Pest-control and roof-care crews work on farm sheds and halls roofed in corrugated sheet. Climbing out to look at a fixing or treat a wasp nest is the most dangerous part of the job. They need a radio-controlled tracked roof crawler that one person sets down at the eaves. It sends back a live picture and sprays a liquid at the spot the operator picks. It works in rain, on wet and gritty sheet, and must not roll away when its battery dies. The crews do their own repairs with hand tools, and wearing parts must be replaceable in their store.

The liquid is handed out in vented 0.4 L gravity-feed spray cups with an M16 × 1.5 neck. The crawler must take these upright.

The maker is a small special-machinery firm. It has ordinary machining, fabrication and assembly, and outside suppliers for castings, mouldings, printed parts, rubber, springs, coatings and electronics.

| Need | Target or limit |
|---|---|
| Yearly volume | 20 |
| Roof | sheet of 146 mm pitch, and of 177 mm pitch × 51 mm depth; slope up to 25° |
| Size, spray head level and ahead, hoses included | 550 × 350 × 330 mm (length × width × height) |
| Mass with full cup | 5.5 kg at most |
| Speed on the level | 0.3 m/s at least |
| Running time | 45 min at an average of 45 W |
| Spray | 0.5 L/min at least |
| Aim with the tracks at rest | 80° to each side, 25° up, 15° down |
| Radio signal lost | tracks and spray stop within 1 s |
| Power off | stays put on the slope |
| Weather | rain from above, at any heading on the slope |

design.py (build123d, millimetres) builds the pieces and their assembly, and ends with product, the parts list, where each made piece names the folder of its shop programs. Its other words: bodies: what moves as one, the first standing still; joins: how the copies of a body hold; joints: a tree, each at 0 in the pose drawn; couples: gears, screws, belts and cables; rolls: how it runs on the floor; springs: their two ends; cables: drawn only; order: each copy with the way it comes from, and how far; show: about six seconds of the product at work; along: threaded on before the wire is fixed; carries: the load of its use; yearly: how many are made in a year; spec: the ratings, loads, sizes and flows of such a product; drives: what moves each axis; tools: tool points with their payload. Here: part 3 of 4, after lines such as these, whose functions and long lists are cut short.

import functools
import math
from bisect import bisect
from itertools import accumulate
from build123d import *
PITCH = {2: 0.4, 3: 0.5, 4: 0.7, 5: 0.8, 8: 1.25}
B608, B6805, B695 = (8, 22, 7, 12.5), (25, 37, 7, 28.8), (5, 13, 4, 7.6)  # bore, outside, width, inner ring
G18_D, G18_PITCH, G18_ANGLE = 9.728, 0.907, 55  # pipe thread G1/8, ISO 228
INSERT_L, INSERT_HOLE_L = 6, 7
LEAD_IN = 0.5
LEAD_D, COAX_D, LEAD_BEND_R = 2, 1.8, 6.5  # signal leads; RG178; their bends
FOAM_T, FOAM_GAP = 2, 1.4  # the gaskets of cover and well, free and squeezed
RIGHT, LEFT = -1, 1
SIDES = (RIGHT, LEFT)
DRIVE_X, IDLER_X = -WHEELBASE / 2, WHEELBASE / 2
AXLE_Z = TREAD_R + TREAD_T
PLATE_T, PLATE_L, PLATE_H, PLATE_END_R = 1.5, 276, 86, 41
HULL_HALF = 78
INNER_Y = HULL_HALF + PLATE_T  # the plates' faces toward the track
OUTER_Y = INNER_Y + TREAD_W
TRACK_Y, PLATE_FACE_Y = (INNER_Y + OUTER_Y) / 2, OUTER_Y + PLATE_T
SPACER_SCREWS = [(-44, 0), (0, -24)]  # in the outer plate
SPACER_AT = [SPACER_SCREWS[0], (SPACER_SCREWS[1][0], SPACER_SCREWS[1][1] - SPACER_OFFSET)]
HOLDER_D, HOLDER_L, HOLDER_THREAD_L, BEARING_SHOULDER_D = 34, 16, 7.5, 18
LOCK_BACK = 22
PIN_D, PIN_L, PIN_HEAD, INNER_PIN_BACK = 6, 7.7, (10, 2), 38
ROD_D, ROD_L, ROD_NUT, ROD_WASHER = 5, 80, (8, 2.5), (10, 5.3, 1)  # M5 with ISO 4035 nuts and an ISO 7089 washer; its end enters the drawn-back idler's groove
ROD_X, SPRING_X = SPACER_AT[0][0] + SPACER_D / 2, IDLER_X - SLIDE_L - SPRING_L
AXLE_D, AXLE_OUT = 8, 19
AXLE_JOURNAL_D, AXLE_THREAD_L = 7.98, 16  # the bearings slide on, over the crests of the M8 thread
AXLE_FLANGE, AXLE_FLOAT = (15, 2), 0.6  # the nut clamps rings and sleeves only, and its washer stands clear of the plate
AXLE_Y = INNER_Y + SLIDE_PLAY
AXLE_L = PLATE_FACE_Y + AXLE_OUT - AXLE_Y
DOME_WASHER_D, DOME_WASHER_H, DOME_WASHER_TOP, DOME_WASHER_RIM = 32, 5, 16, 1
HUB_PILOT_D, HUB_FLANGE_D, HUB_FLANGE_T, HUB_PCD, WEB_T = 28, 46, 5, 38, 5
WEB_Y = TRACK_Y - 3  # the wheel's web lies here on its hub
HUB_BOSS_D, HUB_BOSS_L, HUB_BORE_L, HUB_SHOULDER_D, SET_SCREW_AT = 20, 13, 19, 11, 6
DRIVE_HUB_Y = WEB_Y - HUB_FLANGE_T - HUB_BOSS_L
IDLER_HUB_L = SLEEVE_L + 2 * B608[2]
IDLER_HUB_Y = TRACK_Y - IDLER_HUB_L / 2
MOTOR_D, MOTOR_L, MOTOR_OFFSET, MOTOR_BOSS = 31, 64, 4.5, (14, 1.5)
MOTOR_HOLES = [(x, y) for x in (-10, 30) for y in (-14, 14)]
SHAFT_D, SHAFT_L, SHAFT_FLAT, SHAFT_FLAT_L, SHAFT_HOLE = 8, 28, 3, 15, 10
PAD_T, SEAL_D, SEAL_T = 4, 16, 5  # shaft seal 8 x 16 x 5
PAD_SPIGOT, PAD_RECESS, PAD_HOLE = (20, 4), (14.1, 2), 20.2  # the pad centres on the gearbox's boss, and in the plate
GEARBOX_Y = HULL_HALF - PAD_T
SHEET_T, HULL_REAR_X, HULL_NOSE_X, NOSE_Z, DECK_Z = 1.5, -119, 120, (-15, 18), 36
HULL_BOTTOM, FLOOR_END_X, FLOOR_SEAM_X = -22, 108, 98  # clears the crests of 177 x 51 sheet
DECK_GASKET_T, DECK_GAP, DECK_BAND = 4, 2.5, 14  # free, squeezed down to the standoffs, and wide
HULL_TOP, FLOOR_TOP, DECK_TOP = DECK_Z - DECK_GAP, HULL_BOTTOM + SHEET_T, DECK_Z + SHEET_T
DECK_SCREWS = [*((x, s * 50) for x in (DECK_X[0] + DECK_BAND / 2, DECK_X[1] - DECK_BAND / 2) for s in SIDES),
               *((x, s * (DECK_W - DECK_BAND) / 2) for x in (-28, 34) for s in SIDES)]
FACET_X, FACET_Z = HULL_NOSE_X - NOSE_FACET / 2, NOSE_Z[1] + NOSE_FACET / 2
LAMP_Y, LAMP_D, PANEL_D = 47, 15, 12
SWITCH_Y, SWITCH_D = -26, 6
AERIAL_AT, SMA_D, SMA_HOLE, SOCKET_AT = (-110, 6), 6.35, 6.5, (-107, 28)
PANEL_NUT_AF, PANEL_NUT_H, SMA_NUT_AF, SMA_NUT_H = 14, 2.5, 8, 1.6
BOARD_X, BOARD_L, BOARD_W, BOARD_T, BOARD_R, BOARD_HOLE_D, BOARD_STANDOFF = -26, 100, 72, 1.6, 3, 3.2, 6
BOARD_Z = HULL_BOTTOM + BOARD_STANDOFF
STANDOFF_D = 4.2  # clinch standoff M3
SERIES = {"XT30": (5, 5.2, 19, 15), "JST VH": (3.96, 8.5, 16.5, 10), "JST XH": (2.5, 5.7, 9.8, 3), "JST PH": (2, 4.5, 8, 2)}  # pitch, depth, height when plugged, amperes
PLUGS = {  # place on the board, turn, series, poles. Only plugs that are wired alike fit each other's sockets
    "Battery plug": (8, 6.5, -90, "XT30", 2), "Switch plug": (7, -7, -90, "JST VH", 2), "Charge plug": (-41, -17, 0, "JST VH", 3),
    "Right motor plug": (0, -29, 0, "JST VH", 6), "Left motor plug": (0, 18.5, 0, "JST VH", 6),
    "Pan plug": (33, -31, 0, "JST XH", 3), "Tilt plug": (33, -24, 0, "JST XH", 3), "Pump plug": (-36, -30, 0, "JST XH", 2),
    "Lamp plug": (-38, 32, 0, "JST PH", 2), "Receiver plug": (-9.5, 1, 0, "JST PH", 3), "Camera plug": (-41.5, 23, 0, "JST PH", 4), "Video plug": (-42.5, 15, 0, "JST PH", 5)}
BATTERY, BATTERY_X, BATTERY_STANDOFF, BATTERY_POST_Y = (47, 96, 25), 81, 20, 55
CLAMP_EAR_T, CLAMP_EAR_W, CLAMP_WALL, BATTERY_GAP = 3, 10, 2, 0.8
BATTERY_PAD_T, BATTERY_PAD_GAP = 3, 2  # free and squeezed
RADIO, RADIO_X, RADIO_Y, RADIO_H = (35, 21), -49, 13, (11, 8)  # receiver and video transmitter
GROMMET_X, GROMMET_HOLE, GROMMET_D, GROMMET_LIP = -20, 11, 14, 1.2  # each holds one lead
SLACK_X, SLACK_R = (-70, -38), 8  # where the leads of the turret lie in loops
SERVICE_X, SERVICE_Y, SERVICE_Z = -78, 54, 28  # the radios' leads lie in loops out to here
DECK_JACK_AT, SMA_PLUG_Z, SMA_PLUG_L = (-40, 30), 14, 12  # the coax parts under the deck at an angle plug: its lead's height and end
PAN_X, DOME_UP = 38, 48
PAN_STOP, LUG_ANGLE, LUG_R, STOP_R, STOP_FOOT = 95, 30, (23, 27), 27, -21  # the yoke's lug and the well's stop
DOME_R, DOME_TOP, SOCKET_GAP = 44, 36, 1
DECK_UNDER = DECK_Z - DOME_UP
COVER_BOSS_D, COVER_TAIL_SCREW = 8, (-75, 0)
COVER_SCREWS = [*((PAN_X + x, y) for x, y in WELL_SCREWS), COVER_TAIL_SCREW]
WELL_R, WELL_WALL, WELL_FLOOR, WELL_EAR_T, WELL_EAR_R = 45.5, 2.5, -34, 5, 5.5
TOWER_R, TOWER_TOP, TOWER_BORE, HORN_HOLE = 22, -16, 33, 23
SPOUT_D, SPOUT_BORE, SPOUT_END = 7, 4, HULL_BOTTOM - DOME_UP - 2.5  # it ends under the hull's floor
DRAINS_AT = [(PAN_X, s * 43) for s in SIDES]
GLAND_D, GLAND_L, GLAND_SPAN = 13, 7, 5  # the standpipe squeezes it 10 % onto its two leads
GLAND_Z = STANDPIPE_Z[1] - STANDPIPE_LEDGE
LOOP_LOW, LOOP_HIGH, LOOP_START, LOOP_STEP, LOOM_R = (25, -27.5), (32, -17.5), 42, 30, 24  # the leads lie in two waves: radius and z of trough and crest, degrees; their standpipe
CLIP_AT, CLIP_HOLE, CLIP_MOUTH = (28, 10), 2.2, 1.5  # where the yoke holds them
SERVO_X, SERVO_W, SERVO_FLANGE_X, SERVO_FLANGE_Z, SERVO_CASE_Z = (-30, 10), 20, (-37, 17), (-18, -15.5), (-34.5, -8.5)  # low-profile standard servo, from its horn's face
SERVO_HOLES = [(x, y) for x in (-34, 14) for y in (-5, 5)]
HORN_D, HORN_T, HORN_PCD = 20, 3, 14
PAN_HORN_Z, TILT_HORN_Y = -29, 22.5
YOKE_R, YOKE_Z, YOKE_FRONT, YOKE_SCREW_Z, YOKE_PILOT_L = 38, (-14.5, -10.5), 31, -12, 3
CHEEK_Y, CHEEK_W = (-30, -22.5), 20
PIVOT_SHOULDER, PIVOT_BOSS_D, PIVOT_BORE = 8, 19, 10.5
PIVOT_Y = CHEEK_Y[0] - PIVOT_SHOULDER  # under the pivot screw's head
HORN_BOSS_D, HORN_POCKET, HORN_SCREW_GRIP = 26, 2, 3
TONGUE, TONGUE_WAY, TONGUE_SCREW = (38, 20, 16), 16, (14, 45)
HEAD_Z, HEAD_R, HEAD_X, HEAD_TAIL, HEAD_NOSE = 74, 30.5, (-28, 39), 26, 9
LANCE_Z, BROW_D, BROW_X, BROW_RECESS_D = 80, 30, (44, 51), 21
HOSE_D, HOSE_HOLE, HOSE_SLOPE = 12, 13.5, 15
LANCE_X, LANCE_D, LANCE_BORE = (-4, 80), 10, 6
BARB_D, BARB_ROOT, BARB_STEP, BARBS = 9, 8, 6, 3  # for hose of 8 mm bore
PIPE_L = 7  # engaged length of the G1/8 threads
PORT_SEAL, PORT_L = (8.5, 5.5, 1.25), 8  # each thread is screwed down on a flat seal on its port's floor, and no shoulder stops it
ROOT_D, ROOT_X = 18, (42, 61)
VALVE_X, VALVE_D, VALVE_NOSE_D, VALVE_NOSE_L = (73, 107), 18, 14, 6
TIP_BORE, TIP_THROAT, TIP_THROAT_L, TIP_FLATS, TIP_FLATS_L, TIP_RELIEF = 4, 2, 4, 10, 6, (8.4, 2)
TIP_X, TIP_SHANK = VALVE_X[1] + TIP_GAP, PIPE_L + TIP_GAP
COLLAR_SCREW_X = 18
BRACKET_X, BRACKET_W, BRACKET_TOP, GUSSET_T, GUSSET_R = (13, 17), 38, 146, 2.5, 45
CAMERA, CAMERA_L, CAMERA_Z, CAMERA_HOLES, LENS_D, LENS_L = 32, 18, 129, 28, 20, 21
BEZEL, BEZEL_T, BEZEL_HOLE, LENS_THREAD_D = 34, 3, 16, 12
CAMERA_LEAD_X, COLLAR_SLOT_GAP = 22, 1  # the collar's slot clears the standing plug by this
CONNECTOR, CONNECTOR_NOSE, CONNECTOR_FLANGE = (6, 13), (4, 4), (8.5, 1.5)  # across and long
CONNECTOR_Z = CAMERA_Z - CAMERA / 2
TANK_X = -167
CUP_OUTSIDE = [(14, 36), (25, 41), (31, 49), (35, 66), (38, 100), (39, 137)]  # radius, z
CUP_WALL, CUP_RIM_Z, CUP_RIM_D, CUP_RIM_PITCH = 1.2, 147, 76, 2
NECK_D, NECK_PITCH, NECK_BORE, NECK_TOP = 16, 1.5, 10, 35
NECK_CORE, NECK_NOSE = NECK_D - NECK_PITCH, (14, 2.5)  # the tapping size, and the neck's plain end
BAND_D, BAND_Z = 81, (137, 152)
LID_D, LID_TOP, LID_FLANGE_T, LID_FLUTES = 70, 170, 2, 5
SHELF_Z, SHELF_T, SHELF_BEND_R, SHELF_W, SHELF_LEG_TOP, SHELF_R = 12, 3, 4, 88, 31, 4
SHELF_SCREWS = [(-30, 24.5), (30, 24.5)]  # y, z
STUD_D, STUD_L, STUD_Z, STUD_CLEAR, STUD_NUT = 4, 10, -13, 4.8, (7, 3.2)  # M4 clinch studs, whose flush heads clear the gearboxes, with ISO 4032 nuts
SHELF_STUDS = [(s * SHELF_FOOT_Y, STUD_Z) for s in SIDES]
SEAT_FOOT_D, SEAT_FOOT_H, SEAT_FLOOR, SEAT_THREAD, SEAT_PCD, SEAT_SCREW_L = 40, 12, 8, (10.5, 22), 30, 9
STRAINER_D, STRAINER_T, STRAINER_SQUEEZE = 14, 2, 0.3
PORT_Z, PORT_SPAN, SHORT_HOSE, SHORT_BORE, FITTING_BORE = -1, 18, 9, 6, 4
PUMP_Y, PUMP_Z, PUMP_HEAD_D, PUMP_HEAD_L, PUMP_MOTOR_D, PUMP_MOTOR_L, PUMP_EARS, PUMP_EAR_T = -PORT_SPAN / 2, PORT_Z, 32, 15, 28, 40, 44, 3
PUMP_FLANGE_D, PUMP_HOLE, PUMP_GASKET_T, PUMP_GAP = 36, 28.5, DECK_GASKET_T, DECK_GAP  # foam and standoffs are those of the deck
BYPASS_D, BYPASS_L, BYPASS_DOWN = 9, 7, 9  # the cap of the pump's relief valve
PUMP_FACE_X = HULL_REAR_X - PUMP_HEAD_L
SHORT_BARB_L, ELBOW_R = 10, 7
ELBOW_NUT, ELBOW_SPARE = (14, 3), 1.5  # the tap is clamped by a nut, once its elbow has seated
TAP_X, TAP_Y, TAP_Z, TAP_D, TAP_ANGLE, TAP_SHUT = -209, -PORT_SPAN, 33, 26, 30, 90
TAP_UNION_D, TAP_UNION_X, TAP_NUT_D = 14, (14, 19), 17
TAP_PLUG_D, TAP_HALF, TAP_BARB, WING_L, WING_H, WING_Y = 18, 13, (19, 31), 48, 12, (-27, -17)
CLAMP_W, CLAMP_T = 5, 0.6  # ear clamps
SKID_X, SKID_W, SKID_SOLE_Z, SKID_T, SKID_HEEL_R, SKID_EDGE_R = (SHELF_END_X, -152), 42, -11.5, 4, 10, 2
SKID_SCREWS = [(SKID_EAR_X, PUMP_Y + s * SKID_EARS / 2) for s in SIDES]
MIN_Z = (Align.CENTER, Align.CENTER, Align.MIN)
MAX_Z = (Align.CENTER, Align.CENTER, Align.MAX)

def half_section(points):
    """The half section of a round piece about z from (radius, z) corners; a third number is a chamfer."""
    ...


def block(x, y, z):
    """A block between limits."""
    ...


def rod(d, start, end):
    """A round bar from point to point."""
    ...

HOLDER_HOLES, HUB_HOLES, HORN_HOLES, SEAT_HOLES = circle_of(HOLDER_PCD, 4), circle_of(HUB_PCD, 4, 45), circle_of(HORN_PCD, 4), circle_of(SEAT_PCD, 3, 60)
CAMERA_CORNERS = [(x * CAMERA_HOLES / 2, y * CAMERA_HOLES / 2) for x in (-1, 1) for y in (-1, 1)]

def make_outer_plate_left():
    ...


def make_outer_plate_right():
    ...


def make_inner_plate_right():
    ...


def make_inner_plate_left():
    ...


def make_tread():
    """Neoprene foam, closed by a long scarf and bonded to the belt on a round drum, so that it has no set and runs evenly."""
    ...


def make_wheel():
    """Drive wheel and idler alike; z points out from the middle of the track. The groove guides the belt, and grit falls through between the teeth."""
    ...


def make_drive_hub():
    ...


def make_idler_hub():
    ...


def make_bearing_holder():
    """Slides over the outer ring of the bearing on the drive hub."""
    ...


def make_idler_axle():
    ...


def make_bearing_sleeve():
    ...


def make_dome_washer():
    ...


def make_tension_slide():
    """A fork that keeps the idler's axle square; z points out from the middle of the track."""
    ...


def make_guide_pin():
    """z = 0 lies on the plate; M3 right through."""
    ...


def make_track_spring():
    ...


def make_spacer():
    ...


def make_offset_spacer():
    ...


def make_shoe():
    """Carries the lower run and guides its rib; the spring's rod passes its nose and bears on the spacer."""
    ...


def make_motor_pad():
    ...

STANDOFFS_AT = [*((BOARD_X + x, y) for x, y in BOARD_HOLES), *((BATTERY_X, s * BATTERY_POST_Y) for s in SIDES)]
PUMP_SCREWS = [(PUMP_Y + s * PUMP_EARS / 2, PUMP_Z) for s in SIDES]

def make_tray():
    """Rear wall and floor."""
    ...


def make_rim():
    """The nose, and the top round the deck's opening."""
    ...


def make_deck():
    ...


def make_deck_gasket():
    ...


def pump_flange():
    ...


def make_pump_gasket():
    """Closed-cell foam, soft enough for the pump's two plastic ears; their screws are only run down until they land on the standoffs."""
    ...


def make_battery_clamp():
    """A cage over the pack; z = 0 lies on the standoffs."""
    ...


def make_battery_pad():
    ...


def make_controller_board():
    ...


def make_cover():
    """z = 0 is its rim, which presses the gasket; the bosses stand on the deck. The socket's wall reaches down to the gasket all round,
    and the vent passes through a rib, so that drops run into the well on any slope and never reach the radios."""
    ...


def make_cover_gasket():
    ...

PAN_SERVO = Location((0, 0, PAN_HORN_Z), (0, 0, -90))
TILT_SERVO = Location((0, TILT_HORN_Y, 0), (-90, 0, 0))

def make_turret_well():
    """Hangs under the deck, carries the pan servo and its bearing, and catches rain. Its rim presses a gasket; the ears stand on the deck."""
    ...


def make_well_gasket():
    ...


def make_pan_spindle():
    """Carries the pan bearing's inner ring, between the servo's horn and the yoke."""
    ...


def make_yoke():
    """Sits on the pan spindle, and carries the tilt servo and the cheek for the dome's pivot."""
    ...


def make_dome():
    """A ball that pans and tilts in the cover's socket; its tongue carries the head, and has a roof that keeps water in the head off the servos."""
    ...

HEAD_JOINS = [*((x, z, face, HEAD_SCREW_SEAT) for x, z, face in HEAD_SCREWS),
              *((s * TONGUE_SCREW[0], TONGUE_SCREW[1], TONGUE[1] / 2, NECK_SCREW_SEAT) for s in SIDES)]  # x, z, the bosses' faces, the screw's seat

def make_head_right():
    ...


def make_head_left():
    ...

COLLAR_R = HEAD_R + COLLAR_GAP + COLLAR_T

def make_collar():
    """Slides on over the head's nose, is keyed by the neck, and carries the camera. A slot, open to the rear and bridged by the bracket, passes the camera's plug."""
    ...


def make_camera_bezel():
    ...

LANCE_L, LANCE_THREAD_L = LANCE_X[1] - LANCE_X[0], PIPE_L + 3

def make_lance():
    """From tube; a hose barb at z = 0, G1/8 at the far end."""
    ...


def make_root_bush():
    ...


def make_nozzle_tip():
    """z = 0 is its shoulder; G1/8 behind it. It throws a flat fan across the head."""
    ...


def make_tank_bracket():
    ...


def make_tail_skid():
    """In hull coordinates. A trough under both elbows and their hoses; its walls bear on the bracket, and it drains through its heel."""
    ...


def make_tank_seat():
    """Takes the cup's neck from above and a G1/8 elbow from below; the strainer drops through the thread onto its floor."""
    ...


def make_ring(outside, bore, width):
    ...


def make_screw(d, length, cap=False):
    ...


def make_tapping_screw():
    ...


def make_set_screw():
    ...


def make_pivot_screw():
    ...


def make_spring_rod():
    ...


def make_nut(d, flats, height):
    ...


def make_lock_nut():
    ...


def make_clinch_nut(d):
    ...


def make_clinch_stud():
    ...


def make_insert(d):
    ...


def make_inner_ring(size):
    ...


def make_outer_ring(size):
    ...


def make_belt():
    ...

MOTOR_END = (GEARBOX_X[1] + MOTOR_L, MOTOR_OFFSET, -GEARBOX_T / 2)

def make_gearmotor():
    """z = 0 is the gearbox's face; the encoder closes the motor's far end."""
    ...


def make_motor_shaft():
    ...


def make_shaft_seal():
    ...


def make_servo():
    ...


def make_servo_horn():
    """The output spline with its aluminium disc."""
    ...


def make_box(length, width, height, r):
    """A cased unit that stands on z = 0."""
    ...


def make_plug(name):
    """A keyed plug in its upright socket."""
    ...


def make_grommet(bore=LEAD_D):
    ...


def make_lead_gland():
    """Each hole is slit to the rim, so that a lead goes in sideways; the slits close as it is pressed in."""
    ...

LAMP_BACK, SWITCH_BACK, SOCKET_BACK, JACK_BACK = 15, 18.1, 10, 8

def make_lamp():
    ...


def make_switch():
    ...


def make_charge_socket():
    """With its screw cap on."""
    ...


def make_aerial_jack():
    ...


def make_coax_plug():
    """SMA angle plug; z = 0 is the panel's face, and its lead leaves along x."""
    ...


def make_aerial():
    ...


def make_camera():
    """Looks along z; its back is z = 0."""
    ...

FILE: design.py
def make_camera_connector():
    """Moulded onto the camera's lead; z = 0 is its shoulder."""
    with BuildPart() as plug:
        Cylinder(CONNECTOR[0] / 2, CONNECTOR[1], align=MAX_Z)
        Cylinder(CONNECTOR_NOSE[0] / 2, CONNECTOR_NOSE[1], align=MIN_Z)
        chamfer(plug.edges().filter_by(GeomType.CIRCLE).group_by(Axis.Z)[-1], LEAD_IN)
        with Locations((0, 0, -CONNECTOR[1])):
            Cylinder(CONNECTOR_FLANGE[0] / 2, CONNECTOR_FLANGE[1], align=MIN_Z)
        Hole(LEAD_D / 2)
    return plug.part


def make_lens():
    """z = 0 is the camera's front."""
    with BuildPart() as lens:
        r = LENS_D / 2
        revolve(half_section([(0, 1), (LENS_THREAD_D / 2, 1), (LENS_THREAD_D / 2, 7), (r - 2, 7), (r, 11), (r, LENS_L, 0.8), (r - 2.5, LENS_L), (r - 4, LENS_L - 2), (0, LENS_L - 1)]), Axis.Z)
    return lens.part


VALVE_L = VALVE_X[1] - VALVE_X[0]


def make_drip_valve():
    port, bore = G18_D / 2, FITTING_BORE / 2
    with BuildPart() as valve:
        revolve(half_section([(port, 0), (VALVE_D / 2 - 2, 0), (VALVE_D / 2, 4), (VALVE_D / 2, VALVE_L / 2), (VALVE_NOSE_D / 2 + 1, VALVE_L - VALVE_NOSE_L),
                              (VALVE_NOSE_D / 2, VALVE_L - VALVE_NOSE_L), (VALVE_NOSE_D / 2, VALVE_L, LEAD_IN), (port, VALVE_L),
                              (port, VALVE_L - PORT_L), (bore, VALVE_L - PORT_L), (bore, PORT_L), (port, PORT_L)]), Axis.Z)
    return valve.part


CUP_FOOT_Z = SHELF_Z + SEAT_FLOOR + STRAINER_T - STRAINER_SQUEEZE
NECK_FOOT_Z = CUP_FOOT_Z + NECK_NOSE[1]

def make_cup():
    """In hull heights."""
    inside = [(r - CUP_WALL, z + CUP_WALL) for r, z in CUP_OUTSIDE[:-1]] + [(CUP_RIM_D / 2 - CUP_WALL - 2, CUP_OUTSIDE[-1][1])]
    nose = NECK_NOSE[0] / 2
    with BuildPart() as cup:
        with BuildSketch(Plane.XZ):
            with BuildLine():
                Spline(*CUP_OUTSIDE)
                Polyline(CUP_OUTSIDE[-1], (CUP_RIM_D / 2, BAND_Z[0]), (CUP_RIM_D / 2, CUP_RIM_Z), (inside[-1][0], CUP_RIM_Z), inside[-1])
                Spline(*inside)
                Polyline(inside[0], (NECK_BORE / 2, NECK_TOP + CUP_WALL), (NECK_BORE / 2, CUP_FOOT_Z), (nose, CUP_FOOT_Z), (nose, NECK_FOOT_Z),
                         (NECK_D / 2, NECK_FOOT_Z), (NECK_D / 2, NECK_TOP), CUP_OUTSIDE[0])
            make_face()
        revolve(axis=Axis.Z)
    return cup.part


def make_cup_lid():
    """In hull heights; fluted for the fingers, with a vent in its crown."""
    flange = CUP_RIM_Z + LID_FLANGE_T

    def crown(wall):
        with BuildPart() as part:
            revolve(half_section([(0, CUP_RIM_Z), (LID_D / 2 - wall, CUP_RIM_Z), (LID_D / 2 - 1 - wall, LID_TOP - wall), (0, LID_TOP - wall)]), Axis.Z)
            fillet(part.edges().group_by(Axis.Z)[-1], 4 - wall)
            with PolarLocations(LID_D / 2 + 3, LID_FLUTES, start_angle=54):
                with Locations((0, 0, LID_TOP + 1)):
                    Cone(3 + wall, 11 + wall, LID_TOP - BAND_Z[1], align=MAX_Z, mode=Mode.SUBTRACT)
        return part.part

    with BuildPart() as lid:
        add([crown(0), rod(CUP_RIM_D - 0.4, (0, 0, CUP_RIM_Z), (0, 0, flange))])
        add(crown(CUP_WALL), mode=Mode.SUBTRACT)
        Hole(1.5 / 2, LID_TOP + 1)
    return lid.part


def make_cup_collar():
    flange = CUP_RIM_Z + LID_FLANGE_T
    with BuildPart() as collar:
        revolve(half_section([(CUP_RIM_D / 2, BAND_Z[0] + 0.5), (BAND_D / 2, BAND_Z[0] + 0.5, LEAD_IN), (BAND_D / 2, BAND_Z[1], 1), (LID_D / 2 + 0.3, BAND_Z[1]), (LID_D / 2 + 0.3, flange), (CUP_RIM_D / 2, flange)]), Axis.Z)
    return collar.part


def make_strainer():
    """A rubber washer round a gauze."""
    with BuildPart() as strainer:
        add(make_ring(STRAINER_D, NECK_BORE, STRAINER_T))
        Cylinder(NECK_BORE / 2 + 1, 0.5, align=MIN_Z)
        with GridLocations(2.5, 2.5, 3, 3):
            Box(2, 2, 2, mode=Mode.SUBTRACT)
    return strainer.part


def make_pump():
    """In hull coordinates: the head outside the rear wall, the motor inside. Against a shut tap or a blocked nozzle its relief valve returns the flow to its inlet."""
    ports, gallery, flange = [PUMP_Y + s * PORT_SPAN / 2 for s in SIDES], PUMP_FACE_X + 5, (HULL_REAR_X - PUMP_GAP, PUMP_Y, PUMP_Z)
    with BuildPart() as pump:
        add([rod(PUMP_HEAD_D, flange, (PUMP_FACE_X, PUMP_Y, PUMP_Z)), rod(PUMP_MOTOR_D, flange, (HULL_REAR_X + PUMP_MOTOR_L, PUMP_Y, PUMP_Z))])
        extrude(Plane(flange, x_dir=(0, 0, 1), z_dir=(-1, 0, 0)) * pump_flange(), PUMP_EAR_T)
        add(rod(BYPASS_D, (PUMP_FACE_X, PUMP_Y, PUMP_Z - BYPASS_DOWN), (PUMP_FACE_X - BYPASS_L, PUMP_Y, PUMP_Z - BYPASS_DOWN)))
        add([rod(SHORT_BORE, (PUMP_FACE_X, y, PORT_Z), (PUMP_FACE_X - SHORT_BARB_L, y, PORT_Z)) for y in ports])  # barbs are drawn plain on pump, elbows and tap
        add([rod(FITTING_BORE, (gallery, y, PORT_Z), (PUMP_FACE_X - SHORT_BARB_L, y, PORT_Z)) for y in ports], mode=Mode.SUBTRACT)
        add(block((gallery - 2, gallery + 2), (ports[0] - 2, ports[1] + 2), (PORT_Z - 2.5, PORT_Z + 2.5)), mode=Mode.SUBTRACT)
    return pump.part


ELBOW_TOP = SHELF_Z - PORT_Z + PIPE_L


def make_elbow(shoulder):
    """G1/8 to a 6 mm barb; z = 0 is the barb's axis."""
    with BuildPart() as elbow:
        revolve(half_section([(0, -5), (ELBOW_R, -5, 1.5), (ELBOW_R, shoulder), (G18_D / 2, shoulder), (G18_D / 2, ELBOW_TOP, LEAD_IN), (0, ELBOW_TOP)]), Axis.Z)
        add(rod(SHORT_BORE, (0, 0, 0), (ELBOW_R + SHORT_BARB_L, 0, 0)))
        add([rod(FITTING_BORE + 1, (0, 0, -2.5), (0, 0, ELBOW_TOP)), rod(FITTING_BORE, (0, 0, 0), (ELBOW_R + SHORT_BARB_L, 0, 0))], mode=Mode.SUBTRACT)
    return elbow.part


TAP_OUT = Vector(-math.cos(math.radians(TAP_ANGLE)), 0, math.sin(math.radians(TAP_ANGLE)))


def make_tap():
    """About its plug's axis, which lies along y."""
    foot = SHELF_Z - TAP_Z
    with BuildPart() as tap:
        add(rod(TAP_D, (0, -TAP_HALF, 0), (0, TAP_HALF, 0)))
        fillet(tap.edges().filter_by(GeomType.CIRCLE), 2)
        add([rod(TAP_PLUG_D + 2, (0, 0, 0), (0, 0, foot)), rod(TAP_UNION_D, (0, 0, 0), TAP_OUT * TAP_BARB[0]), rod(BARB_ROOT, (0, 0, 0), TAP_OUT * TAP_BARB[1])])
        add([rod(TAP_PLUG_D + 0.04, (0, -TAP_HALF, 0), (0, TAP_HALF - 3, 0)), rod(G18_D, (0, 0, foot), (0, 0, foot + PORT_L)),
             rod(FITTING_BORE, (0, 0, 0), (0, 0, foot)), rod(FITTING_BORE, (0, 0, 0), TAP_OUT * TAP_BARB[1])], mode=Mode.SUBTRACT)
    return tap.part


def make_union_nut():
    """Squeezes the hose on the tap's barb; z runs from the plug's axis."""
    start, end = TAP_UNION_X
    with BuildPart() as nut:
        revolve(half_section([(TAP_UNION_D / 2, start), (TAP_NUT_D / 2, start), (TAP_NUT_D / 2, end + 6, 1.5), (HOSE_D / 2, end + 6), (HOSE_D / 2, end), (TAP_UNION_D / 2, end)]), Axis.Z)
    return nut.part


def make_tap_handle():
    with BuildPart() as handle:
        with BuildSketch(Plane.XZ.offset(-WING_Y[1])):
            SlotOverall(WING_L, WING_H)
            Circle(TAP_PLUG_D / 2 + 1)
        extrude(amount=WING_Y[1] - WING_Y[0])
        fillet(handle.faces().sort_by(Axis.Y)[0].edges(), 2)
        add(rod(TAP_PLUG_D, (0, WING_Y[1], 0), (0, TAP_HALF - 3, 0)))
        add([rod(FITTING_BORE, (0, 0, 0), (0, 0, -TAP_D)), rod(FITTING_BORE, (0, 0, 0), TAP_OUT * TAP_D), block((-2.5, 2.5), (-2.5, 2.5), (-2.5, 2.5))], mode=Mode.SUBTRACT)
    return handle.part


def make_hose_end():
    """The stretch of the spray hose that lies on the lance. Its bore is 8, and is drawn as wide as the barbs stretch it"""
    return make_ring(HOSE_D, BARB_D, BARBS * BARB_STEP)


def make_ear_clamp(hose):
    with BuildPart() as clamp:
        add(block((hose / 2, hose / 2 + 2.5), (-2, 2), (0, CLAMP_W)))
        add(make_ring(hose + 2 * CLAMP_T, hose, CLAMP_W))
    return clamp.part


# ================================================================ assembly
UP, DOWN, AHEAD, BACK, TO_LEFT, TO_RIGHT = (0, 0, 1), (0, 0, -1), (1, 0, 0), (-1, 0, 0), (0, 1, 0), (0, -1, 0)
FACET_OUT = Vector(1, 0, 1).normalized()
BEARING_Y = (IDLER_HUB_Y, IDLER_HUB_Y + IDLER_HUB_L - B608[2])
BATTERY_TOP = FLOOR_TOP + BATTERY[2]
SHELF_UNDER = SHELF_Z - SHELF_T
HOSE_ENDS = [(x + ELBOW_R + 1, y) for x, y in ((TANK_X, 0), (TAP_X, TAP_Y))]
HOSE_FRONT = PUMP_FACE_X - 1
PAN_BEARING_Z = TOWER_TOP - B6805[2]
TAP_ELBOW_SHOULDER = SHELF_UNDER - ELBOW_NUT[1] - ELBOW_SPARE - PORT_Z
PINS_AT = [(IDLER_X - INNER_PIN_BACK, INNER_Y, 1), (IDLER_X - LOCK_BACK, OUTER_Y, -1)]  # x, the plate's face, the way it stands


def hull(x, y, z, way=UP):
    """A place on the hull, its z along way."""
    way = Vector(way)
    return Location(Plane((x, y, AXLE_Z + z), x_dir=Vector(TO_LEFT).cross(way) if abs(way.Y) < 0.5 else AHEAD, z_dir=way))


def across(side, x, y, z=0, way=1):
    """A place in the track unit of that side, its z pointing outward (or inward)."""
    return hull(x, side * y, z, (0, side * way, 0))


def turret(x, y, z, way=UP):
    return hull(PAN_X + x, y, DOME_UP + z, way)


def facet(y, out=0.0):
    """A place on the nose's upper facet."""
    return hull(*(Vector(FACET_X, y, FACET_Z) + FACET_OUT * out), FACET_OUT)


def plug_place(name):
    x, y, turn, *_ = PLUGS[name]
    return hull(BOARD_X + x, y, BOARD_Z + BOARD_T) * Rot(0, 0, turn)


if __name__ == "__main__":
    wheel, tread, belt, shoe, spacer, offset_spacer = make_wheel(), make_tread(), make_belt(), make_shoe(), make_spacer(), make_offset_spacer()
    slide, pin, spring, spring_rod = make_tension_slide(), make_guide_pin(), make_track_spring(), make_spring_rod()
    drive_hub, idler_hub, holder, axle, sleeve = make_drive_hub(), make_idler_hub(), make_bearing_holder(), make_idler_axle(), make_bearing_sleeve()
    dome_washer, pad, motor, shaft, seal = make_dome_washer(), make_motor_pad(), make_gearmotor(), make_motor_shaft(), make_shaft_seal()
    servo, horn, grommet, set_screw, tapping = make_servo(), make_servo_horn(), make_grommet(), make_set_screw(), make_tapping_screw()
    inner_608, outer_608, nut_m8, nut_m5, washer_m5 = make_inner_ring(B608), make_outer_ring(B608), make_lock_nut(), make_nut(ROD_D, *ROD_NUT), make_ring(*ROD_WASHER)
    m3x6, m3x8, m3x10, m3x12, m3x20, m4x8, m4x10, m4x12 = (make_screw(*size) for size in ((3, 6), (3, 8), (3, 10), (3, 12), (3, 20), (4, 8), (4, 10), (4, 12)))
    cap_m2x25, cap_m3x6, cap_m3x12, cap_m3x30 = (make_screw(*size, cap=True) for size in ((2, 25), (3, 6), (3, 12), (3, 30)))
    insert_m3, clinch_m4, panel_nut = make_insert(3), make_clinch_nut(4), make_nut(PANEL_D, PANEL_NUT_AF, PANEL_NUT_H)
    board_standoff, battery_standoff, deck_standoff = (make_ring(STANDOFF_D, 3, length) for length in (BOARD_STANDOFF, BATTERY_STANDOFF, SHEET_T + DECK_GAP))
    small_clamp, big_clamp, port_seal = make_ear_clamp(SHORT_HOSE), make_ear_clamp(HOSE_D), make_ring(*PORT_SEAL)
    stud_m4, nut_m4 = make_clinch_stud(), make_nut(STUD_D, *STUD_NUT)
    jack, jack_nut = make_aerial_jack(), make_nut(SMA_D, SMA_NUT_AF, SMA_NUT_H)
    servo_places = [turret(0, 0, 0) * PAN_SERVO, turret(0, 0, 0) * TILT_SERVO]
    assembly = Compound(children=[
        hull(0, 0, 0) * make_tray(),  # Tray-1
        hull(0, 0, 0) * make_rim(),  # Rim-1
        *[hull(HULL_REAR_X + SHEET_T, y, z, BACK) * deck_standoff for y, z in PUMP_SCREWS],  # Pump nut
        *[hull(HULL_REAR_X + SHEET_T, y, z, AHEAD) * clinch_m4 for y, z in SHELF_SCREWS],  # Bracket nut
        *[hull(HULL_REAR_X + SHEET_T, y, z, BACK) * stud_m4 for y, z in SHELF_STUDS],  # Bracket stud
        *[hull(x, y, HULL_BOTTOM) * board_standoff for x, y in STANDOFFS_AT[:4]],  # Board standoff
        *[hull(x, y, HULL_BOTTOM) * battery_standoff for x, y in STANDOFFS_AT[4:]],  # Battery standoff
        *[hull(x, y, HULL_TOP - SHEET_T) * deck_standoff for x, y in DECK_SCREWS],  # Deck standoff
        *[hull(x, y, HULL_BOTTOM) * make_grommet(SPOUT_D) for x, y in DRAINS_AT],  # Drain grommet
        facet(LAMP_Y) * make_lamp(),  # Power lamp-1
        facet(LAMP_Y, -SHEET_T - PANEL_NUT_H) * panel_nut,  # Panel nut-1
        facet(SWITCH_Y) * make_switch(),  # Main switch-1
        facet(SWITCH_Y) * make_nut(SWITCH_D, SMA_NUT_AF, SMA_NUT_H),  # Switch nut-1
        hull(*SOCKET_AT, HULL_TOP) * make_charge_socket(),  # Charge socket-1
        hull(*SOCKET_AT, HULL_TOP - SHEET_T - PANEL_NUT_H) * panel_nut,  # Panel nut-2
        hull(*AERIAL_AT, HULL_TOP) * jack,  # Aerial jack-1
        hull(*AERIAL_AT, HULL_TOP) * jack_nut,  # Jack nut-1
        hull(*AERIAL_AT, HULL_TOP) * make_aerial(),  # Aerial-1

        across(RIGHT, 0, HULL_HALF) * make_inner_plate_right(),  # Inner plate right-1
        across(LEFT, 0, HULL_HALF) * make_inner_plate_left(),  # Inner plate left-1
        across(RIGHT, 0, PLATE_FACE_Y, way=-1) * make_outer_plate_right(),  # Outer plate right-1
        across(LEFT, 0, PLATE_FACE_Y, way=-1) * make_outer_plate_left(),  # Outer plate left-1
        *[across(s, DRIVE_X, GEARBOX_Y) * pad for s in SIDES],  # Motor pad
        *[across(s, DRIVE_X, HULL_HALF + PAD_SPIGOT[1] - SEAL_T) * seal for s in SIDES],  # Shaft seal
        *[across(s, DRIVE_X, GEARBOX_Y) * motor for s in SIDES],  # Gearmotor
        *[across(s, DRIVE_X, GEARBOX_Y) * shaft for s in SIDES],  # Motor shaft
        *[across(s, DRIVE_X + x, INNER_Y, z) * m4x12 for s in SIDES for x, z in MOTOR_HOLES],  # Motor screw
        *[across(s, x, INNER_Y, z) * spacer for s in SIDES for x, z in SPACER_AT[:1]],  # Spacer
        *[across(s, x, OUTER_Y, z, -1) * Rot(0, 0, 90 * s) * offset_spacer for s in SIDES for x, z in SPACER_AT[1:]],  # Offset spacer
        *[hull(0, s * TRACK_Y, 0, TO_RIGHT) * shoe for s in SIDES],  # Shoe
        *[across(s, x, y, z, way) * m4x10 for s in SIDES for y, way, places in ((HULL_HALF, -1, SPACER_AT), (PLATE_FACE_Y, 1, SPACER_SCREWS)) for x, z in places],  # Spacer screw
        *[hull(ROD_X + ROD_L, s * TRACK_Y, 0, AHEAD) * spring_rod for s in SIDES],  # Spring rod
        *[hull(SPRING_X - ROD_WASHER[2] - k * ROD_NUT[1], s * TRACK_Y, 0, AHEAD) * nut_m5 for s in SIDES for k in (2, 1)],  # Spring nut
        *[hull(SPRING_X, s * TRACK_Y, 0, BACK) * washer_m5 for s in SIDES],  # Spring washer
        *[hull(SPRING_X, s * TRACK_Y, 0, AHEAD) * spring for s in SIDES],  # Track spring
        *[across(s, DRIVE_X, DRIVE_HUB_Y) * drive_hub for s in SIDES],  # Drive hub
        *[hull(DRIVE_X + SHAFT_FLAT + 6, s * (DRIVE_HUB_Y + SET_SCREW_AT), 0, AHEAD) * set_screw for s in SIDES],  # Set screw
        *[across(s, x, TRACK_Y) * wheel for s in SIDES for x in (DRIVE_X, IDLER_X)],  # Wheel
        *[across(s, x + u, WEB_Y + WEB_T, z) * m4x10 for s in SIDES for x in (DRIVE_X, IDLER_X) for u, z in HUB_HOLES],  # Wheel screw
        *[across(s, DRIVE_X, OUTER_Y - HOLDER_L) * holder for s in SIDES],  # Bearing holder
        *[across(s, DRIVE_X + x, PLATE_FACE_Y, z) * m3x8 for s in SIDES for x, z in HOLDER_HOLES],  # Holder screw
        *[across(s, DRIVE_X, OUTER_Y - HOLDER_L) * inner_608 for s in SIDES],  # Drive bearing inner
        *[across(s, DRIVE_X, OUTER_Y - HOLDER_L) * outer_608 for s in SIDES],  # Drive bearing outer
        *[across(s, IDLER_X, IDLER_HUB_Y) * idler_hub for s in SIDES],  # Idler hub
        *[across(s, IDLER_X, y) * inner_608 for s in SIDES for y in BEARING_Y],  # Idler bearing inner
        *[across(s, IDLER_X, y) * outer_608 for s in SIDES for y in BEARING_Y],  # Idler bearing outer
        *[across(s, IDLER_X, y + B608[2]) * sleeve for s in SIDES for y in BEARING_Y],  # Bearing sleeve
        *[across(s, IDLER_X, AXLE_Y) * axle for s in SIDES],  # Idler axle
        *[across(s, IDLER_X, TRACK_Y) * slide for s in SIDES],  # Tension slide
        *[across(s, x, y, 0, way) * pin for s in SIDES for x, y, way in PINS_AT],  # Guide pin
        *[across(s, x, y - way * PLATE_T, 0, -way) * m3x8 for s in SIDES for x, y, way in PINS_AT],  # Lock screw
        *[across(s, IDLER_X, PLATE_FACE_Y + AXLE_FLOAT) * dome_washer for s in SIDES],  # Dome washer
        *[across(s, IDLER_X, PLATE_FACE_Y + AXLE_FLOAT + DOME_WASHER_H) * nut_m8 for s in SIDES],  # Axle nut
        *[across(s, 0, TRACK_Y) * belt for s in SIDES],  # Belt
        *[across(s, 0, TRACK_Y) * tread for s in SIDES],  # Tread

        hull(BOARD_X, 0, BOARD_Z) * make_controller_board(),  # Controller board-1
        *[hull(x, y, BOARD_Z + BOARD_T) * m3x6 for x, y in STANDOFFS_AT[:4]],  # Board screw
        plug_place("Battery plug") * make_plug("Battery plug"),  # Battery plug-1
        plug_place("Switch plug") * make_plug("Switch plug"),  # Switch plug-1
        plug_place("Right motor plug") * make_plug("Right motor plug"),  # Right motor plug-1
        plug_place("Left motor plug") * make_plug("Left motor plug"),  # Left motor plug-1
        plug_place("Pan plug") * make_plug("Pan plug"),  # Pan plug-1
        plug_place("Tilt plug") * make_plug("Tilt plug"),  # Tilt plug-1
        plug_place("Camera plug") * make_plug("Camera plug"),  # Camera plug-1
        plug_place("Lamp plug") * make_plug("Lamp plug"),  # Lamp plug-1
        plug_place("Receiver plug") * make_plug("Receiver plug"),  # Receiver plug-1
        plug_place("Video plug") * make_plug("Video plug"),  # Video plug-1
        plug_place("Pump plug") * make_plug("Pump plug"),  # Pump plug-1
        plug_place("Charge plug") * make_plug("Charge plug"),  # Charge plug-1
        hull(BATTERY_X, 0, FLOOR_TOP) * make_box(*BATTERY, 2),  # Battery-1
        hull(BATTERY_X, 0, BATTERY_TOP + BATTERY_PAD_GAP, DOWN) * make_battery_pad(),  # Battery pad-1
        hull(BATTERY_X, 0, HULL_BOTTOM + BATTERY_STANDOFF) * make_battery_clamp(),  # Battery clamp-1
        *[hull(x, y, HULL_BOTTOM + BATTERY_STANDOFF + CLAMP_EAR_T) * m3x8 for x, y in STANDOFFS_AT[4:]],  # Battery screw

        hull(0, 0, 0) * make_pump(),  # Pump-1
        hull(HULL_REAR_X - (PUMP_GAP + PUMP_GASKET_T) / 2, PUMP_Y, PUMP_Z, AHEAD) * make_pump_gasket(),  # Pump gasket-1
        *[hull(HULL_REAR_X - PUMP_GAP - PUMP_EAR_T, y, z, BACK) * m3x8 for y, z in PUMP_SCREWS],  # Pump screw
        hull(0, 0, 0) * make_tank_bracket(),  # Tank bracket-1
        *[hull(HULL_REAR_X - SHELF_T, y, z, BACK) * m4x8 for y, z in SHELF_SCREWS],  # Bracket screw
        *[hull(HULL_REAR_X - SHELF_T, y, z, BACK) * nut_m4 for y, z in SHELF_STUDS],  # Stud nut
        hull(0, 0, 0) * make_tail_skid(),  # Tail skid-1
        *[hull(x, y, SHELF_Z) * clinch_m4 for x, y in SKID_SCREWS],  # Skid nut
        *[hull(x, y, SHELF_UNDER - SKID_T, DOWN) * m4x10 for x, y in SKID_SCREWS],  # Skid screw
        hull(TANK_X, 0, SHELF_Z) * make_tank_seat(),  # Tank seat-1
        *[hull(TANK_X + x, y, SHELF_UNDER, DOWN) * m3x10 for x, y in SEAT_HOLES],  # Seat screw
        hull(TANK_X, 0, PORT_Z) * make_elbow(SHELF_Z - PORT_Z),  # Tank elbow-1
        hull(TAP_X, TAP_Y, PORT_Z) * make_elbow(TAP_ELBOW_SHOULDER),  # Tap elbow-1
        hull(TAP_X, TAP_Y, SHELF_UNDER, DOWN) * make_nut(G18_D, *ELBOW_NUT),  # Elbow nut-1
        hull(*HOSE_ENDS[0], PORT_Z, AHEAD) * make_ring(SHORT_HOSE, SHORT_BORE, HOSE_FRONT - HOSE_ENDS[0][0]),  # Suction hose-1
        hull(*HOSE_ENDS[1], PORT_Z, AHEAD) * make_ring(SHORT_HOSE, SHORT_BORE, HOSE_FRONT - HOSE_ENDS[1][0]),  # Pressure hose-1
        *[hull(x, y, PORT_Z, AHEAD) * Rot(0, 0, -90 * s) * small_clamp for s, (rear, y) in zip(SIDES, HOSE_ENDS) for x in (rear + 1, HOSE_FRONT - 1 - CLAMP_W)],  # Small hose clamp
        hull(TAP_X, TAP_Y, TAP_Z, TAP_OUT) * make_union_nut(),  # Union nut-1
        turret(LANCE_X[0], 0, LANCE_Z, AHEAD) * make_hose_end(),  # Spray hose-1
        turret(LANCE_X[0] + BARB_STEP, 0, LANCE_Z, AHEAD) * big_clamp,  # Hose clamp-1
        hull(TAP_X, TAP_Y, TAP_Z) * make_tap(),  # Tap-1
        hull(TAP_X, TAP_Y, TAP_Z) * make_tap_handle(),  # Tap handle-1
        hull(TAP_X, TAP_Y, SHELF_Z + PORT_L, DOWN) * port_seal,  # Port seal-1
        hull(TANK_X, 0, SHELF_Z + SEAT_FLOOR) * make_strainer(),  # Strainer-1
        hull(TANK_X, 0, 0) * make_cup(),  # Cup-1
        hull(TANK_X, 0, 0) * make_cup_lid(),  # Cup lid-1
        hull(TANK_X, 0, 0) * make_cup_collar(),  # Cup collar-1

        hull(0, 0, (HULL_TOP + DECK_Z - DECK_GASKET_T) / 2) * make_deck_gasket(),  # Deck gasket-1
        hull(0, 0, DECK_Z) * make_deck(),  # Deck-1
        *[hull(x, y, DECK_TOP) * m3x6 for x, y in DECK_SCREWS],  # Deck screw
        *[hull(GROMMET_X, s * RADIO_Y, DECK_Z) * grommet for s in SIDES],  # Grommet
        turret(-LOOM_R, 0, GLAND_Z) * make_lead_gland(),  # Lead gland-1
        turret(0, 0, DOME_TOP + TONGUE[2] - SHEET_T) * grommet,  # Grommet-3
        hull(RADIO_X, -RADIO_Y, DECK_TOP) * make_box(*RADIO, RADIO_H[0], 1.5),  # Receiver-1
        hull(RADIO_X, RADIO_Y, DECK_TOP) * make_box(*RADIO, RADIO_H[1], 1.5),  # Video transmitter-1
        hull(*DECK_JACK_AT, DECK_Z, DOWN) * jack,  # Aerial jack-2
        hull(*DECK_JACK_AT, DECK_Z, DOWN) * jack_nut,  # Jack nut-2
        hull(*DECK_JACK_AT, DECK_Z, DOWN) * Rot(0, 0, 180) * make_coax_plug(),  # Coax plug-1
        hull(0, 0, DECK_TOP) * make_cover_gasket(),  # Cover gasket-1
        hull(0, 0, DECK_TOP + FOAM_GAP) * make_cover(),  # Cover-1
        *[hull(x, y, DECK_TOP, DOWN) * insert_m3 for x, y in COVER_SCREWS],  # Cover insert
        *[hull(x, y, DECK_Z - WELL_EAR_T, DOWN) * m3x12 for x, y in COVER_SCREWS[:4]],  # Well screw
        hull(*COVER_TAIL_SCREW, DECK_Z, DOWN) * m3x6,  # Cover screw-1
        turret(0, 0, 0) * make_turret_well(),  # Turret well-1
        turret(0, 0, DECK_UNDER, DOWN) * make_well_gasket(),  # Well gasket-1
        *[place * servo for place in servo_places],  # Servo
        *[place * horn for place in servo_places],  # Servo horn
        *[place * Pos(x, y, SERVO_FLANGE_Z[k]) * Rot(180 * (1 - k), 0, 0) * tapping for k, place in enumerate(servo_places) for x, y in SERVO_HOLES],  # Servo screw
        turret(0, 0, PAN_BEARING_Z) * make_inner_ring(B6805),  # Pan bearing inner-1
        turret(0, 0, PAN_BEARING_Z) * make_outer_ring(B6805),  # Pan bearing outer-1
        turret(0, 0, 0) * make_pan_spindle(),  # Pan spindle-1
        turret(0, 0, 0) * make_yoke(),  # Yoke-1
        *[turret(x, y, YOKE_SCREW_Z) * m3x20 for x, y in HORN_HOLES],  # Pan horn screw
        turret(0, CHEEK_Y[0], 0, TO_RIGHT) * make_insert(4),  # Pivot insert-1
        turret(0, 0, 0) * make_dome(),  # Dome-1
        *[turret(x, TILT_HORN_Y + HORN_SCREW_GRIP, z, TO_LEFT) * cap_m3x6 for x, z in HORN_HOLES],  # Tilt horn screw
        turret(0, PIVOT_Y, 0, TO_LEFT) * make_inner_ring(B695),  # Tilt bearing inner-1
        turret(0, PIVOT_Y, 0, TO_LEFT) * make_outer_ring(B695),  # Tilt bearing outer-1
        turret(0, PIVOT_Y, 0, TO_RIGHT) * make_pivot_screw(),  # Pivot screw-1

        turret(0, 0, 0) * make_head_right(),  # Head right-1
        turret(0, 0, 0) * make_head_left(),  # Head left-1
        *[turret(x, -face, z, TO_LEFT) * insert_m3 for x, z, face, _ in HEAD_JOINS],  # Head insert
        *[turret(x, seat, z, TO_LEFT) * cap_m3x12 for x, z, _, seat in HEAD_JOINS[:3]],  # Head screw
        *[turret(x, seat, z, TO_LEFT) * cap_m3x30 for x, z, _, seat in HEAD_JOINS[3:]],  # Neck screw
        turret(0, 0, 0) * make_collar(),  # Collar-1
        turret(COLLAR_SCREW_X, HEAD_R - 0.2, HEAD_Z, TO_LEFT) * insert_m3,  # Collar insert-1
        turret(COLLAR_SCREW_X, COLLAR_R, HEAD_Z, TO_LEFT) * m3x8,  # Collar screw-1

        turret(BRACKET_X[1], 0, CAMERA_Z, AHEAD) * make_camera(),  # Camera-1
        turret(CAMERA_LEAD_X, 0, CONNECTOR_Z) * make_camera_connector(),  # Camera connector-1
        turret(BRACKET_X[1] + CAMERA_L, 0, CAMERA_Z, AHEAD) * make_camera_bezel(),  # Camera bezel-1
        turret(BRACKET_X[1] + CAMERA_L, 0, CAMERA_Z, AHEAD) * make_lens(),  # Lens-1
        *[turret(BRACKET_X[0], y, CAMERA_Z + z, BACK) * cap_m2x25 for y, z in CAMERA_CORNERS],  # Camera screw
        turret(LANCE_X[0], 0, LANCE_Z, AHEAD) * make_lance(),  # Lance-1
        turret(ROOT_X[0], 0, LANCE_Z, AHEAD) * make_root_bush(),  # Root bush-1
        turret(VALVE_X[0], 0, LANCE_Z, AHEAD) * make_drip_valve(),  # Anti-drip valve-1
        turret(VALVE_X[0] + PORT_L, 0, LANCE_Z, BACK) * port_seal,  # Port seal-2
        turret(VALVE_X[1] - PORT_L, 0, LANCE_Z, AHEAD) * port_seal,  # Port seal-3
        turret(TIP_X, 0, LANCE_Z, AHEAD) * make_nozzle_tip(),  # Nozzle tip-1
    ])


# ================================================================ product
def n(name, *numbers):
    return [f"{name}-{k}" for k in numbers]


def of(side, name, count=1):
    """The copies of a piece in that side's track unit."""
    first = SIDES.index(side) * count + 1
    return n(name, *range(first, first + count))


def every(name, count):
    return n(name, *range(1, count + 1))


def made(name, material, finish=None, **more):
    return {name: {"folder": name.lower().replace(" ", "_"), "material": material, **({"finish": finish} if finish else {}), **more}}


def thread(male, d, pitch, start, end):
    return {"male": male, "d": d, "pitch": pitch, "from": list(start), "to": list(end)}


def on_z(male, d, pitch, start, end, x=0, y=0):
    return thread(male, d, pitch, (x, y, start), (x, y, end))


def point(x, y, z):
    """From hull heights to the floor's."""
    return [x, y, AXLE_Z + z]


def in_turret(x, y, z):
    return point(PAN_X + x, y, DOME_UP + z)


def to_plug(name, aside=0):
    x, y, _, series, _ = PLUGS[name]
    return ["frame", point(BOARD_X + x, y + aside, BOARD_Z + BOARD_T + SERIES[series][2]), DOWN]


def via(at, way):
    return ["frame", point(*at), way]


def run(*corners):
    """A lead's way in straight runs between points of the hull, with a bend at each corner."""
    corners = [Vector(c) for c in corners]
    ways = [(b - a).normalized() for a, b in zip(corners, corners[1:])]
    through = [via(corners[0], tuple(ways[0]))]
    for corner, before, after in zip(corners[1:], ways, ways[1:]):
        setback = LEAD_BEND_R * math.tan(math.radians(before.get_angle(after)) / 2)
        through += [via(corner - before * setback, tuple(before)), via(corner + after * setback, tuple(after))]
    return [*through, via(corners[-1], tuple(ways[-1]))]


def down_to(name, z):
    """The corner over a plug at the height z, and the plug's top."""
    x, y, _, series, _ = PLUGS[name]
    return [(BOARD_X + x, y, z), (BOARD_X + x, y, BOARD_Z + BOARD_T + SERIES[series][2])]


def round_tower(side):
    """From a clip on the yoke round the bowl, and down through the gland. It needs 95 at the pan's far stop, and has 108."""
    clip = (CLIP_AT[0], side * CLIP_AT[1])
    waves = [(math.radians(side * (LOOP_START + k * LOOP_STEP)), r, z) for k, (r, z) in enumerate(2 * (LOOP_LOW, LOOP_HIGH))]
    loop = [["frame", in_turret(r * math.cos(a), r * math.sin(a), z), (-side * math.sin(a), side * math.cos(a), 0)] for a, r, z in waves]
    loop += [["frame", in_turret(-LOOM_R - 2, side * 10, STOP_FOOT - 1.5), (0, -side, -0.5)]]  # under the yoke's lug
    return [["yoke", in_turret(*clip, YOKE_Z[1]), DOWN], ["yoke", in_turret(*clip, YOKE_Z[0]), DOWN], *loop,
            *(["frame", in_turret(-LOOM_R, side * GLAND_SPAN / 2, z), DOWN] for z in (GLAND_Z, GLAND_Z - GLAND_L))]


def slack(y, z, side):
    """A flat loop toward the rear and back, so that the deck lifts 100 mm and the plugs can be reached."""
    return [via((SLACK_X[1], y, z), BACK), via((SLACK_X[0], y, z), BACK), via((SLACK_X[0] - SLACK_R, y + side * SLACK_R, z), (0, side, 0)), via((SLACK_X[0], y + 2 * side * SLACK_R, z), AHEAD)]


def radio_lead(side, name, *back):
    """From a radio through its grommet, and in a service loop round its side of the hatch to its plug."""
    y, z = side * RADIO_Y, DECK_TOP + RADIO_H[1] - LEAD_D / 2
    loop = [(GROMMET_X, y), (GROMMET_X, side * SERVICE_Y), (SERVICE_X, side * SERVICE_Y), *back]
    return lead(LEAD_D, "black", via((RADIO_X + RADIO[0] / 2, y, z), (1, 0, 0.5)),
                *run((GROMMET_X, y, DECK_TOP + GROMMET_LIP), *((*at, SERVICE_Z) for at in loop), *down_to(name, SERVICE_Z)))


def from_facet(y, back):
    return via(tuple(Vector(FACET_X, y, FACET_Z) - FACET_OUT * back), tuple(-FACET_OUT))


def from_motor(side):
    return via((DRIVE_X + MOTOR_END[0], side * (GEARBOX_Y + MOTOR_END[2]), -side * MOTOR_OFFSET), AHEAD)


def lead(d, colour, *through):
    return {"d": d, "finish": f"{colour} rubber", "through": list(through)}


def put(copies, way, travel=40):
    return {"put": [copies] if isinstance(copies, str) else copies, "from": list(way), "travel": travel}


def by_hatch(copies, *moves):
    """Brought in through the deck's opening; the moves lead from their place to under it."""
    return {"put": [copies] if isinstance(copies, str) else copies, "path": [*map(list, moves), [0, 0, HULL_TOP - HULL_BOTTOM + 10]]}


def group(name, first, *steps):
    return {"group": name, "steps": [{"put": [first]}, *steps]}


def bearing(name, k):
    return [f"{name} bearing inner-{k}", f"{name} bearing outer-{k}"]


NAME = {RIGHT: "right", LEFT: "left"}
ALU, SHEET, STAINLESS = "aluminium 6061-T6", "aluminium 5052-H32", "stainless steel 303"
ORANGE, RED, BLACK, MILKY = "#f07a28 plastic", "#d42a42 plastic", "black plastic", "#e4e6e4 plastic"
GEARMOTOR = "DC worm gear motor 5840, 12 V 24 W, 80 rpm, long 8 mm D shaft, with Hall encoder"
SERVO = "waterproof low-profile metal-geared servo 5 V, 1.5 N m and 1.4 A at stall, with aluminium disc horn"
TAP = "angle plug tap, G1/8 to 8 mm barb, PP"
STANDARD = {  # every screw that goes into metal takes medium thread locker; those that pass the hull's skin take sealant under the head too
    "ISO7380 M3x6": ["Board screw", "Cover screw", "Deck screw"],
    "ISO7380 M3x8": ["Pump screw", "Holder screw", "Lock screw", "Battery screw", "Collar screw"],
    "ISO7380 M3x10": ["Seat screw"], "ISO7380 M3x12": ["Well screw"], "ISO7380 M3x20": ["Pan horn screw"],
    "ISO7380 M4x8": ["Bracket screw"], "ISO7380 M4x10": ["Spacer screw", "Wheel screw", "Skid screw"], "ISO7380 M4x12": ["Motor screw"],
    "ISO4762 M2x25": ["Camera screw"], "ISO4762 M3x6": ["Tilt horn screw"], "ISO4762 M3x12": ["Head screw"], "ISO4762 M3x30": ["Neck screw"],
    "ISO4026 M4x6": ["Set screw"], "TAPPING 2.9x9.5": ["Servo screw"], "ISO7040 M8": ["Axle nut"],
    "ROD M5x80": ["Spring rod"], "ISO4035 M5": ["Spring nut"], "ISO7089 M5": ["Spring washer"],
    "INSERT M3x6": ["Cover insert", "Head insert", "Collar insert"], "INSERT M4x6": ["Pivot insert"],
    "CLINCH M4": ["Bracket nut", "Skid nut"], "STUD M4x10": ["Bracket stud"], "ISO4032 M4": ["Stud nut"],
    "STANDOFF M3x4": ["Deck standoff", "Pump nut"], "STANDOFF M3x6": ["Board standoff"], "STANDOFF M3x20": ["Battery standoff"],  # the board's are tapped through, and their screws' thread locker seals them; the battery's are the blind kind, drawn open
    "BEARING 608": ["Drive bearing inner", "Drive bearing outer", "Idler bearing inner", "Idler bearing outer"],
    "BEARING 6805": ["Pan bearing inner", "Pan bearing outer"], "BEARING 695": ["Tilt bearing inner", "Tilt bearing outer"]}


def bought(name, what, material, finish, grams, *threads, **more):
    return {name: {"bought": what, "material": material, "finish": finish, "grams": grams, **({"threads": list(threads)} if threads else {}), **more}}


pieces = {
    **made("Tray", SHEET, "aluminium"), **made("Rim", SHEET, "aluminium"), **made("Deck", SHEET, "aluminium"), **made("Tank bracket", SHEET, "aluminium"), **made("Camera bezel", SHEET, "aluminium"),
    **{k: v for place in ("Inner", "Outer") for s in SIDES for k, v in made(f"{place} plate {NAME[s]}", SHEET, "aluminium").items()},
    **made("Motor pad", ALU), **made("Spacer", ALU), **made("Offset spacer", ALU), **made("Drive hub", ALU), **made("Idler hub", ALU),
    **made("Bearing holder", ALU), **made("Tension slide", "PA12", BLACK), **made("Pan spindle", ALU),
    **made("Guide pin", STAINLESS), **made("Track spring", "stainless steel 304"),
    **made("Idler axle", STAINLESS, threads=[on_z(True, AXLE_D, PITCH[8], AXLE_L, AXLE_L - AXLE_THREAD_L)]),
    **made("Bearing sleeve", STAINLESS), **made("Dome washer", ALU, "polished aluminium"),
    **made("Shoe", "HDPE", BLACK), **made("Wheel", "PA12", BLACK), **made("Tread", "foam", "#2a2a2c rubber"), **made("Tail skid", "PA12", "#58565a plastic"),
    **made("Battery clamp", "PA12", BLACK), **made("Battery pad", "foam", "black rubber"), **made("Controller board", "FR4", "green plastic"),
    **made("Deck gasket", "foam", "black rubber"), **made("Well gasket", "foam", "black rubber"), **made("Pump gasket", "foam", "black rubber"),
    **made("Cover", "PA12", ORANGE), **made("Cover gasket", "foam", "black rubber"), **made("Turret well", "PA12", BLACK), **made("Yoke", "PA12", BLACK),
    **made("Dome", "PA12", ORANGE), **made("Head right", "PA12", ORANGE), **made("Head left", "PA12", ORANGE), **made("Collar", "PA12", RED),
    **made("Lance", "stainless steel 304", threads=[on_z(True, G18_D, G18_PITCH, LANCE_L, LANCE_L - PIPE_L - 1)]),
    **made("Root bush", "acetal (POM)", BLACK),
    **made("Nozzle tip", "brass C360", threads=[on_z(True, G18_D, G18_PITCH, -TIP_SHANK, -TIP_RELIEF[1])]),
    **made("Tank seat", "acetal (POM)", RED, threads=[on_z(False, G18_D, G18_PITCH, 0, SEAT_FLOOR), on_z(False, NECK_D, NECK_PITCH, *SEAT_THREAD[::-1])]),
    **{name: {"bought": size, **({"finish": "zinc steel"} if size.startswith("ISO") else {})} for size, names in STANDARD.items() for name in names},
    **bought("Gearmotor", GEARMOTOR, "steel", "zinc steel", 330, *(on_z(False, 4, PITCH[4], 0, -8, x, y) for x, y in MOTOR_HOLES)),
    **bought("Motor shaft", GEARMOTOR, "steel", "steel", 22),
    **bought("Shaft seal", "double-lip shaft seal 8 x 16 x 5, NBR", "rubber NBR", "black rubber", 1.5),
    **bought("Belt", "self-tracking timing belt T10-680-32 with K13 guide rib, steel-corded polyurethane", "TPU", "#303032 rubber", 138),
    **bought("Servo", SERVO, "PA6", BLACK, 50),
    **bought("Servo horn", SERVO, "aluminium", "aluminium", 5, *(on_z(False, 3, PITCH[3], 0, -HORN_T, x, y) for x, y in HORN_HOLES)),
    **bought("Pivot screw", "shoulder screw 5 x 8, M4, stainless", "stainless steel 304", "steel", 2.7, on_z(True, 4, PITCH[4], -PIVOT_SHOULDER, -PIVOT_SHOULDER - INSERT_L)),
    **bought("Battery", "lithium battery pack 3S 11.1 V 4 Ah 20 A, with protection and balancing board and thermistor", "PVC", "#28408c plastic", 250),
    **bought("Power lamp", "LED panel lamp 12 V 0.2 W with resistor, green, M12 x 1, IP67", "PC", "#12a04c plastic", 5, on_z(True, PANEL_D, 1, 0, -LAMP_BACK)),
    **bought("Main switch", "sealed toggle switch 28 V DC 10 A (two poles in parallel), M6 x 0.75 bush", "brass", "chrome", 7, on_z(True, SWITCH_D, 0.75, -SHEET_T, 4)),
    **bought("Switch nut", "panel nut M6 x 0.75", "brass", "chrome", 0.4, on_z(False, SWITCH_D, 0.75, 0, SMA_NUT_H)),
    **bought("Panel nut", "panel nut M12 x 1", "brass", "chrome", 1.2, on_z(False, PANEL_D, 1, 0, PANEL_NUT_H)),
    **bought("Charge socket", "2-pole charging socket 13 V 3 A with screw cap, M12 x 1, IP67", "PA6", "#1c2c6c plastic", 10, on_z(True, PANEL_D, 1, 0, -SOCKET_BACK)),
    **bought("Aerial jack", "SMA bulkhead jack", "brass", "brass", 3, on_z(True, SMA_D, 0.706, -SHEET_T, 8)),
    **bought("Coax plug", "SMA angle plug, crimped on RG178", "brass", "brass", 4, on_z(False, SMA_D, 0.706, 3, 8)),
    **bought("Jack nut", "SMA panel nut 1/4-36", "brass", "brass", 0.4, on_z(False, SMA_D, 0.706, 0, SMA_NUT_H)),
    **bought("Aerial", "5.8 GHz omnidirectional mushroom antenna, SMA", "ABS", BLACK, 12, on_z(False, SMA_D, 0.706, 3, 8)),
    **bought("Receiver", "2.4 GHz six-channel radio receiver 5 V 0.3 W with failsafe, on its adhesive pad", "ABS", BLACK, 8),
    **bought("Video transmitter", "5.8 GHz 25 mW video transmitter 12 V 1 W, on its adhesive pad", "aluminium", "aluminium", 10),
